I've just been to a builder of distribution boards for houses and small shops. They feed eight single-module breakers, each with a phase and a neutral terminal, from one four-pole residual current breaker, and they wire every board by hand. They want an insulated pin busbar that links the whole row in one push. Volume is 50,000 a year, at a factory cost of €4.00 or less.

Terminals, seen from the front (the bar seats on the device faces):
- All pins are 1.8 mm thick.
- Four feed pins, 6 mm wide, 18 mm apart, L1, L2, L3, N from the left, reach 14.1 mm past the device faces.
- Eight phase pins, 4 mm wide, 17.6 mm apart, reach 11 mm. The first is 67.4 mm right of the L1 feed pin. They run L1, L2, L3 and repeat.
- Each branch has a neutral pin of the same size 8.6 mm right of its phase pin.
- Feed and neutral pins share the rear row, with 10.2 mm clear between the rows.

Room for the body: 16 mm away from the device faces, 22 mm in front of the phase pins' front faces, 13 mm behind the neutral pins' front faces, and 10 mm past the centre of the outermost pin at each end.

Ratings: 63 A a pole, 40 A at most per branch, 230/400 V, 50 Hz. Insulation to IEC 60664-1 for 4 kV impulse and pollution degree 2. Prospective fault current is 10 kA, behind a device that limits the peak to 6 kA. Terminals can reach 90 °C. Plastics must be UL 94 V-0. No live metal within finger reach once installed.

The bar hangs on its pins until the screws are tight, so keep it under 150 g. Loose in the hand, each conductor must resist a 10 N pull. Installers must be able to shorten the bar on site with a hand saw and close the end again safely.

## Design

**What the terminals and the fault level ask**

The devices fix all 20 pins: 4 on L1, 4 on L2, 3 on L3 and 9 on neutral. What is left to me is how four conductors pass one another inside 16 mm of height. IEC 60664-1 asks for 3 mm of air at 4 kV and about 4 mm of surface path at 400 V in pollution degree 2. The other load cases are 63 A in each conductor, a 6 kA fault peak, 90 °C copper, and an installer with a saw.

**Four spines on edge under two rows of pins**

One option is four flat bars stacked on top of each other. With air between them they need 4 × 1.8 + 3 × 3 = 16.2 mm, over the limit before any plastic. Sheets between them would save height, but the lower bars' pins would then have to pass through slotted sheets.

I stand the conductors on edge, side by side, in an open tray. Each is a spine with teeth that rise, bend back over the ribs and any spines behind, and turn up into pins. From the tray's front face, the spines start at 1.2 mm (L3), 6 mm (L2) and 10.8 mm (L1). The phase pins start at 18.4 mm.

Neutral could take a fourth slot beside L1. Its nine teeth would then reach some 11 mm further back, which costs about 11.3 × (8 × 7.2 + 10.8) × 0.0089 = 7 g of copper. I put it at 26.9 mm instead, 3.5 mm ahead of the rear row.

**One strip of copper per pole**

Pins riveted or soldered to a bar would add 20 joints that carry current. I make each pole as one comb of ETP copper, 1.8 mm thick throughout because the terminals fix that.

The spine is 5.6 mm high, so its section is 1.8 × 5.6 = 10.1 mm², and 63 A gives 6.3 A/mm². That is high for a long bar, but here the terminals and cables draw heat away. From the L1 feed pin to its last branch is 173 mm. With copper's resistivity at 90 °C, that is 0.0223 × 0.173 / 10.1 = 0.38 mΩ, or 1.5 W if the full current ran all the way. A branch tooth of 7.2 mm² carries 40 A at 5.6 A/mm².

Each spine runs only from its first tooth to its last, plus 1.2 mm at each end. Full-length spines would add 187 mm in all, or 187 × 10.1 × 0.0089 = 17 g. That would use up the mass allowance, and copper is the main material cost, so the price target settles it too.

**Air and surface under the bridges**

A spine's top is 6.8 mm above the tray's underside and the bridges' undersides are at 10.9 mm. This leaves 4.1 mm of air. 5.5 mm would be enough for 6 kV, and the room allows it, but 1.4 mm more height adds 2 g of copper in the teeth as well as taller plastic. I stay at 4.1 mm.

The ribs between spines are 1 mm thick and 10.7 mm high, just under the bridges. If a rib touched the spine, the surface path would be only 10.9 − 6.8 = 4.1 mm. I leave 1 mm between them and let the crossed spines touch only narrow beads low on the ribs. The path then runs down to the low bead and measures about 7.6 mm. Degree 2 counts a gap as open only from 1 mm. If scatter closes it, about 4.9 mm remains.

**Slots that hold a comb but let it go**

- **Upright:** L1 and L2 lean on two beads in front, 5 mm apart in height. L3 and neutral lie on the wall in front. A low bead behind leaves 0.1 mm of play.
- **Down:** pegs of 1.5 mm diameter stand 0.8 mm out of the teeth's roots and snap 0.4 mm under a catch bead on the rib behind. The bead is 7.2 mm above the floor, where the rib gives easily. As a plain beam its strain is 1.5 × 1 × 0.4 / 7.2² = 1.2%; polycarbonate takes about 4% once and 2% repeatedly.
- **Lengthwise:** two shorter pegs, the keys, stand beside each feed tooth in notches through the rear beads, with 0.12 mm of play each way. The feed end is never cut off, so a shortened comb keeps them.

At a 6 kA peak, neighbouring spines 4.8 mm apart push with 2 × 10⁻⁷ × 6000² / 0.0048 = 1500 N/m, or 1.5 N/mm. Acting 2.8 mm above the floor on a 1 mm rib, that gives 1.5 × 2.8 × 6 = 25 MPa. Polycarbonate yields at around 60 MPa cold and 40 MPa at 90 °C.

**Ends that can be sawn and closed**

A push-on cap closes each end. Glue would stop the installer from refitting it, and screws would need new holes in every sawn end. The end budget from the L1 feed pin's centre is 3 mm of half pin, 1.2 mm of spine, 3.3 mm of setback and a 1.3 mm plate: 8.8 mm.

Stops 3 mm long reach from the cap into every slot, so it won't seat on copper that was cut flush. Two conductors cut level then keep 3 + 1 + 3 = 7 mm of surface path round the end of a rib. The stops are mirrored about the middle, so one cap fits both ends.

The cap grips by crushing small ribs: two under a tongue on the tray's floor, and two against each side wall. Small ribs yield where the tray is over size.

**Making 50,000 a year**

- **Tray:** extruded in V-0 polycarbonate, sawn to 213.2 mm, with eight notches drilled. A mould would have to release the beads, which are undercuts along the full length; a die forms them at no extra cost. PVC is cheaper but softens below 90 °C, while polycarbonate holds its shape to about 120 °C.
- **Combs:** stamped from coil in progressive dies, which also half-shear the pegs and keys. The inside bend radius is 1.5 mm, just over 0.8 × thickness. Two square bends need 4.8 mm of offset and neutral has 3.5 mm, so its teeth turn through only 70°.
- **Cap:** injection moulded in V-0 polyamide 6, which fills the 0.7 mm lips. One mould makes all 100,000.

No bought parts go into the bar. Covers for unused pins are to be a separate accessory, which isn't in the model yet and must be designed before release.

**Putting it together**

Lay the tray open side up. Press in neutral, then L1, L2 and L3, in that order because each later phase bridges the earlier ones. Push on the caps, then test continuity, pole order and insulation.

To shorten a bar, pull a cap, lift the combs out starting with L3, saw the tray, cut the spines at least 3 mm shorter, deburr and refit.

**Against the brief**

- **Pins:** met. Positions and widths as given; reach 14.1 and 11.0 mm. The bend at each pin's foot runs about 1 mm past the device face, so entry of all 20 into the terminal mouths in one push is to be tested. If they bind, walls, caps and pins must grow by 1.2 mm, to 14.9 of the 16 mm.
- **Room:** met. Height 13.7 of 16 mm, front 19.2 of 22, rear 11.2 of 13, ends 8.8 and 7.8 of 10.
- **Mass:** met, 95 g of copper + 36 g of tray + 2 g of caps = 133 g of 150.
- **Air and surface path:** met, 4.1 mm against 3 and at least 4.9 mm against 4. The 4 kV test is still to be done.
- **63 A, 40 A and 90 °C:** temperature rise to be tested. The spine relies on the terminals to cool it, and at 90 °C they leave it only 30 K before the tray softens. If it runs hotter, it needs a larger section.
- **10 kA fault:** to be tested, and only valid behind the limiting device.
- **V-0:** met only with grades rated V-0 at the thinnest walls, 1 mm in the tray and 0.7 mm in the cap.
- **Finger safety:** met only with both caps on, the devices covering the open side, and spare pins covered. The slit left above the rear wall is 13.7 − 0.7 − 11 = 2 mm, against a 12 mm test finger.
- **10 N hold:** to be tested. I estimate 10 N a peg, with three to five pegs a comb.
- **Shortening:** to be tested. The combs must come out by hand and be cut separately, and the cap must still grip a sawn tray.
- **€4.00:** not costed. Short spines, coil stamping, an extruded tray, one cap and no screws serve it. Against it, the long feed teeth waste strip: only about a quarter ends up in the combs, by estimate. Strip less returned scrap, plastics, tools and labour must be priced before release.

design.py (build123d, millimetres) builds the pieces and their assembly, and ends with product, the parts list, where each made piece names the folder of its shop programs. Its other words: bodies: what moves as one, the first standing still; joins: how the copies of a body hold; order: each copy with the way it comes from, and how far; yearly: how many are made in a year; spec: the ratings, loads, sizes and flows of such a product; tools: tool points with their payload.

FILE: design.py
"""Pin busbar, 3 phases + neutral, 10 mm2, 63 A: a four-pole RCCB feeds eight 1+N modular devices."""
from math import cos, radians, sin, sqrt, tan

from build123d import *


LENGTH, WIDTH, HEIGHT = 215.8, 42.4, 13.7

# End cap
CAP_PLATE, CAP_DEPTH = 1.3, 5
CAP_FLOOR = 0.7  # the lip under the profile
CAP_CLIP, CAP_CORNER_R, CAP_EDGE_R, LIP_END_R = 2.8, 1.6, 1, 0.8
TONGUE_W, TONGUE_H, TONGUE_L = 9, 1.3, 3.4  # reaches over the floor of the middle channel
PINCH = 0.08  # press fit of that floor between the tongue's ribs and the lip
TONGUE_PLAY, TONGUE_RIB_W, TONGUE_RIB_PITCH = 0.25, 0.5, 6  # only two ribs bear; a thick floor crushes them
SETBACK = 3  # stops in the slots keep the copper this far from a cut end, for 7 of creepage between poles
STOP_W, STOP_H, STOP_Z = 1.3, 2.2, 6.4  # their section, and the height of their middle
CAP_PLAY, LEAD_IN = 0.1, 0.3  # between cap and profile, and the chamfer of tongue and stops
CRUSH_H, CRUSH_L, CRUSH_PITCH = 0.35, 2.2, 1.2  # ribs that press the profile's walls onto the outer stops
NOSE_L, NOSE_ANGLE = 0.8, 10  # their lead-in
DRAFT = 0.5

# Profile: y runs from its front face, z from its underside
PROFILE_L, PROFILE_W = LENGTH - 2 * CAP_PLATE, 40.8
WALL, RIB_T, ROOT_R = 1.2, 1, 0.4
FRONT_H, REAR_H, RIB_H = 13, 11, 10.7
GAP = 1  # between a spine and the ribs, so that creepage from a crossing bridge runs down to the low beads
LOW_BEAD, HIGH_BEAD = (3.5, 1), (8.5, 0.4)  # height and land of the beads that keep a comb upright
FLANK, SLOT_PLAY = 45, 0.1  # their flanks, and the play between a spine and the low bead behind it
UNDERCUT, RAMP = 0.4, 30  # the catch bead, high on the rib where it springs easily, and its lead in and out
NOTCH_D, NOTCH_Z, NOTCH_SKIN = 2.5, 2.4, 0.05  # notches in the rear beads take the keys, clear of the rib

# Combs
POLES = ["L1", "L2", "L3", "N"]
COPPER = 1.8
SPINE_H = 5.6
SPINE_END, CORNER_R = 1.2, 1  # a spine's length beyond its outer teeth, and the teeth's roots
SLOT_PITCH = COPPER + 2 * GAP + RIB_T
SPINE_Y = {"L1": WALL + 2 * SLOT_PITCH, "L2": WALL + SLOT_PITCH, "L3": WALL, "N": 26.9}  # front faces
PEG_D, PEG_H, PEG_Z = 1.5, 0.8, 5.6  # half-sheared pegs in the teeth's roots snap under the catch bead
PRELOAD = 0.05  # the rib stays sprung by this much, about 1 N a peg, so that the comb doesn't rattle
KEY_H, KEY_X = 0.6, (5, 10)  # two lower pegs beside the feed tooth locate a comb along the bar
BRIDGE_Z = 10.9  # underside
BEND_R = 1.5  # inside; a tighter bend cracks the copper
JOGGLE = 70  # the short neutral crank slopes, as two square bends of that radius don't fit

# Pins, for the comb terminals of modular devices (DIN 43880 pitch): width, overall height, radius of the tip
FEED_PIN, BRANCH_PIN = (6, 27.8, 4), (4, 24.7, 3)
FEED_X, FEED_PITCH = -99.1, 18
BRANCH_X, BRANCH_PITCH, BRANCHES = FEED_X + 67.4, 17.6, 8
NEUTRAL_SHIFT = 8.6
FRONT_ROW, ROW_GAP = 18.4, 10.2
REAR_ROW = FRONT_ROW + COPPER + ROW_GAP

MID_R = BEND_R + COPPER / 2
BEND_Z = BRIDGE_Z - WALL - BEND_R  # where the teeth start to bend, above the spine's lower edge
KEY_Z = LOW_BEAD[0] - WALL  # above that edge, as the pegs are
CATCH_Z = WALL + PEG_Z + PEG_D / 2 + (UNDERCUT - PRELOAD) / tan(radians(RAMP)) + HIGH_BEAD[1] / 2
ON_BASE = (Align.CENTER, Align.MIN)


def teeth(pole):
    """Each tooth of a comb: x, offset from spine to pin, width, height above the spine's lower edge, tip radius."""
    n = POLES.index(pole)
    branches = [BRANCH_X + i * BRANCH_PITCH for i in range(BRANCHES)]
    pins = [(FEED_X + n * FEED_PITCH, REAR_ROW, FEED_PIN)]
    if pole == "N":
        pins += [(x + NEUTRAL_SHIFT, REAR_ROW, BRANCH_PIN) for x in branches]
    else:
        pins += [(x, FRONT_ROW, BRANCH_PIN) for x in branches[n::3]]
    return [(x, row - SPINE_Y[pole], width, top - CAP_FLOOR - WALL, r) for x, row, (width, top, r) in pins]


def spine_ends(pole):
    sides = [x + side * width / 2 for x, _, width, *_ in teeth(pole) for side in (-1, 1)]
    return min(sides) - SPINE_END, max(sides) + SPINE_END


def pegs(pole):
    """A peg under each phase tooth and every other neutral tooth, so that a shortened comb keeps two."""
    return [x for x, *_ in teeth(pole)][::2 if pole == "N" else 1]


def keys(pole):
    """Both keys stand at the feed end, which is never cut off and from which the copper can expand."""
    return [teeth(pole)[0][0] + x for x in KEY_X]


def notches():
    """The middles of the profile's notches: x, y."""
    return [(x, y + COPPER + GAP - NOTCH_SKIN - NOTCH_D / 2) for pole, y in SPINE_Y.items() for x in keys(pole)]


def half_shears(pole):
    """A comb's pegs and keys: x, height above the spine's lower edge, how far they stand out."""
    return [(x, PEG_Z, PEG_H) for x in pegs(pole)] + [(x, KEY_Z, KEY_H) for x in keys(pole)]


def crank(offset):
    """The angle of a tooth's two bends, and the straight length between them."""
    angle = 90 if offset > 2 * MID_R else JOGGLE
    return angle, (offset - 2 * MID_R * (1 - cos(radians(angle)))) / sin(radians(angle))


def arch(width, radius):
    """The height of a pin's arched tip."""
    return radius - sqrt(radius**2 - width**2 / 4)


def make_profile():
    """Extruded tray: three phase slots, an empty channel, the neutral slot and another empty channel."""
    ribs = [y + COPPER + GAP for y in SPINE_Y.values()] + [SPINE_Y["N"] - RIB_T]
    walls = [(0, WALL, FRONT_H), *[(y, RIB_T, RIB_H) for y in ribs], (PROFILE_W - WALL, WALL, REAR_H)]
    # Beads: rib face, direction, height, land, reach, flank. L3 and N lie on the wall in front instead
    beads = [(SPINE_Y[pole] - GAP, -90, *bead, GAP, FLANK) for pole in ("L1", "L2") for bead in (LOW_BEAD, HIGH_BEAD)]
    for y in SPINE_Y.values():
        beads += [(y + COPPER + GAP, 90, *LOW_BEAD, GAP - SLOT_PLAY, FLANK),
                  (y + COPPER + GAP, 90, CATCH_Z, HIGH_BEAD[1], GAP - PEG_H + UNDERCUT, RAMP)]
    with BuildPart() as profile:
        with BuildSketch(Plane.YZ) as section:
            Rectangle(PROFILE_W, WALL, align=Align.MIN)
            for y, thickness, height in walls:
                with Locations((y + thickness / 2, height / 2)):
                    SlotOverall(height, thickness, rotation=90)
                with Locations((y, 0)):
                    Rectangle(thickness, height / 2, align=Align.MIN)
            # Round roots, except where a spine lies on the wall
            roots = section.vertices().filter_by_position(Axis.Y, WALL - 0.01, WALL + 0.01)
            fillet([v for v in roots if min(abs(v.X - y) for y in SPINE_Y.values()) > ROOT_R], ROOT_R)
            fillet(section.vertices().group_by(Axis.Y)[0], WALL)
            for y, turn, z, land, reach, flank in beads:
                with Locations(Location((y, z), turn)):
                    Trapezoid(land + 2 * reach / tan(radians(flank)), reach, flank, align=ON_BASE)
        extrude(amount=PROFILE_L / 2, both=True)
        # Notches for the keys, down through both rear beads
        with BuildSketch(Plane.XY.offset(NOTCH_Z)):
            with Locations(notches()):
                Circle(NOTCH_D / 2)
        extrude(amount=RIB_H, mode=Mode.SUBTRACT)
    return profile.part


def make_comb(pole):
    """A spine on edge with cranked teeth. The origin is on its lower front edge, at the middle of the bar."""
    start, end = spine_ends(pole)
    with BuildPart() as comb:
        with BuildSketch(Plane.XZ) as spine:
            with Locations((start, 0)):
                Rectangle(end - start, SPINE_H, align=Align.MIN)
            for x, _, width, *_ in teeth(pole):
                with Locations((x, 0)):
                    Rectangle(width, BEND_Z, align=ON_BASE)
            fillet(spine.vertices().group_by(Axis.Y)[1].sort_by(Axis.X)[1:-1], CORNER_R)
        extrude(amount=-COPPER)
        # Each peg and key leaves a pit in the front face
        for x, z, height in half_shears(pole):
            for y, mode in (COPPER, Mode.ADD), (0, Mode.SUBTRACT):
                with BuildSketch(Plane.XZ.offset(-y)):
                    with Locations((x, z)):
                        Circle(PEG_D / 2)
                extrude(amount=-height, mode=mode)
        for x, offset, width, top, tip_r in teeth(pole):
            angle, straight = crank(offset)
            shoulder = top - arch(width, tip_r)
            # Bridge and pin
            with BuildSketch(Plane.YZ.offset(x)):
                with BuildLine():
                    root = JernArc((COPPER / 2, BEND_Z), (0, 1), MID_R, -angle)
                    bridge = PolarLine(root @ 1, straight, 90 - angle)
                    heel = JernArc(bridge @ 1, bridge % 1, MID_R, angle)
                    Line(heel @ 1, (offset + COPPER / 2, shoulder))
                trace(line_width=COPPER)
            extrude(amount=width / 2, both=True)
            # Arched tip, which leads the pin into its terminal
            with BuildSketch(Plane.XZ.offset(-offset)):
                with BuildLine():
                    tip = RadiusArc((x - width / 2, shoulder), (x + width / 2, shoulder), tip_r)
                    Line(tip @ 1, tip @ 0)
                make_face()
            extrude(amount=-COPPER)
    return comb.part


def make_comb_l1():
    return make_comb("L1")


def make_comb_l2():
    return make_comb("L2")


def make_comb_l3():
    return make_comb("L3")


def make_comb_n():
    return make_comb("N")


def make_end_cap():
    """A plate with a lip round three sides of the profile. The origin is at the foot of its inner face."""
    seat_w, tongue_z = PROFILE_W + 2 * CAP_PLAY, CAP_FLOOR + WALL + TONGUE_PLAY
    with BuildSketch(Plane.YZ) as outline:
        Rectangle(WIDTH, HEIGHT, align=ON_BASE)
        chamfer(outline.vertices().group_by(Axis.Y)[-1], CAP_CLIP)
        fillet(outline.vertices().group_by(Axis.Y)[0], CAP_CORNER_R)
    # Lip, with draft outside and a straight seat
    with BuildPart() as lip:
        extrude(outline.sketch, amount=CAP_PLATE - CAP_DEPTH)
        draft(lip.faces() - lip.faces().filter_by(Axis.X), Plane.YZ, -DRAFT)
        fillet(lip.faces().sort_by(Axis.X)[0].edges().group_by(Axis.Z)[-2], LIP_END_R)
        with BuildSketch(Plane.YZ) as seat:
            with Locations((0, CAP_FLOOR)):
                Rectangle(seat_w, HEIGHT, align=ON_BASE)
            fillet(seat.vertices().group_by(Axis.Y)[0], WALL)
        extrude(amount=-CAP_DEPTH, mode=Mode.SUBTRACT)
    # Crush ribs, two in each side of the seat
    with BuildPart() as ribs:
        with BuildSketch(Plane.YZ):
            for y, turn in (-seat_w / 2, 0), (seat_w / 2, 180):
                with Locations((y, STOP_Z)), GridLocations(0, CRUSH_PITCH, 1, 2):
                    RegularPolygon(CRUSH_H, 3, rotation=turn)
        extrude(amount=-CRUSH_L)
        extrude(ribs.faces().group_by(Axis.X)[0], amount=NOSE_L, taper=NOSE_ANGLE)
    # Ribs under the tongue, whose noses carry on its chamfer
    with BuildPart() as tongue_ribs:
        with BuildSketch(Plane.YZ):
            with Locations((0, CAP_FLOOR + WALL - PINCH)), GridLocations(TONGUE_RIB_PITCH, 0, 2, 1):
                Rectangle(TONGUE_RIB_W, TONGUE_H, align=ON_BASE)
        extrude(amount=-TONGUE_L)
        chamfer(tongue_ribs.edges().group_by(Axis.X)[0].group_by(Axis.Z)[0], LEAD_IN + TONGUE_PLAY + PINCH)
    # Plate, rounded at its sides and foot
    with BuildPart() as cap:
        extrude(outline.sketch, amount=CAP_PLATE)
        rim = cap.faces().sort_by(Axis.X)[-1].edges()
        fillet(rim.filter_by_position(Axis.Z, -1, HEIGHT - CAP_CLIP), CAP_EDGE_R)
        add(lip.part)
        # Tongue, whose two ribs press the profile's floor onto the lip
        with BuildSketch(Plane.YZ):
            with Locations((0, tongue_z)):
                Rectangle(TONGUE_W, TONGUE_H, align=ON_BASE)
        extrude(amount=-TONGUE_L)
        chamfer(cap.faces(Select.LAST).sort_by(Axis.X)[0].edges(), LEAD_IN)
        # Stops, mirrored so that the cap fits either end: for L3 against the wall, for L2, and for L1 or N
        middle = {pole: abs(y + (COPPER - PROFILE_W) / 2) for pole, y in SPINE_Y.items()}
        stops = (PROFILE_W - STOP_W) / 2 - WALL, middle["L2"], (middle["L1"] + middle["N"]) / 2
        with BuildSketch(Plane.YZ):
            with Locations([(side * y, STOP_Z) for y in stops for side in (-1, 1)]):
                Rectangle(STOP_W, STOP_H)
        extrude(amount=-SETBACK)
        chamfer(cap.faces(Select.LAST).group_by(Axis.X)[0].edges(), LEAD_IN)
        add([ribs.part, tongue_ribs.part])
    return cap.part


if __name__ == "__main__":
    cap = make_end_cap()
    front = -PROFILE_W / 2
    slot = {pole: Location((0, front + y, CAP_FLOOR + WALL)) for pole, y in SPINE_Y.items()}
    assembly = Compound(children=[
        Location((0, front, CAP_FLOOR)) * make_profile(),  # Profile-1
        slot["L1"] * make_comb_l1(),  # Comb L1-1
        slot["L2"] * make_comb_l2(),  # Comb L2-1
        slot["L3"] * make_comb_l3(),  # Comb L3-1
        slot["N"] * make_comb_n(),  # Comb N-1
        Location((-PROFILE_L / 2, 0, 0), (0, 0, 180)) * cap,  # End cap-1
        Location((PROFILE_L / 2, 0, 0)) * cap,  # End cap-2
    ])

GREY = "#e3e5e2 plastic"
product = {
    "name": "Pin busbar 3P+N, 10 mm2, 12 modules",
    "yearly": 50000,
    "pieces": {
        "Profile": {"folder": "profile", "material": "PC V0", "finish": GREY},
        **{f"Comb {p}": {"folder": f"comb_{p.lower()}", "material": "copper ETP", "finish": "copper"} for p in POLES},
        "End cap": {"folder": "end_cap", "material": "PA6 V0", "finish": GREY},
    },
    "bodies": {"bar": ["Profile-1"]},
    "joins": [
        # The pegs catch against lifting out, and let go at about 10 N each; the keys hold a comb along the bar
        *[[f"Comb {p}-1", "Profile-1", "snap"] for p in POLES],
        # Each cap pinches the floor and both walls. To shorten the bar, a cap is pulled off, and the combs are lifted
        # out and cut shorter than the profile: the stops keep the cap off copper that is cut flush
        ["End cap-1", "Profile-1", "press"],
        ["End cap-2", "Profile-1", "press"],
    ],
    "order": [
        {"put": ["Profile-1"]},
        *[{"put": [f"Comb {p}-1"], "from": [0, 0, 1], "travel": 30} for p in ("N", "L1", "L2", "L3")],
        {"put": ["End cap-1"], "from": [-1, 0, 0], "travel": 10},
        {"put": ["End cap-2"], "from": [1, 0, 0], "travel": 10},
    ],
    "spec": {
        "size": [LENGTH, WIDTH, FEED_PIN[1]], "grams": 133,
        "volts": 400, "amps": 63, "hz": 50, "bil_kv": 4, "watts_lost": 4,  # 230 V to neutral
        "ka": 10,  # only behind a fuse or breaker that limits the peak to 6 kA
        "ip": 20,  # only once the devices cover the pins and the open side
        "mates": [[f"Comb {p}-1", "comb", [x, SPINE_Y[p] + offset + (COPPER - PROFILE_W) / 2, HEIGHT], [0, 0, 1]]
                  for p in POLES for x, offset, *_ in (*teeth(p)[:2], teeth(p)[-1])],
        "swap": {"pull": [0, 0, -1], "grip": "Profile-1", "live": False, "tools": True},
    },
}
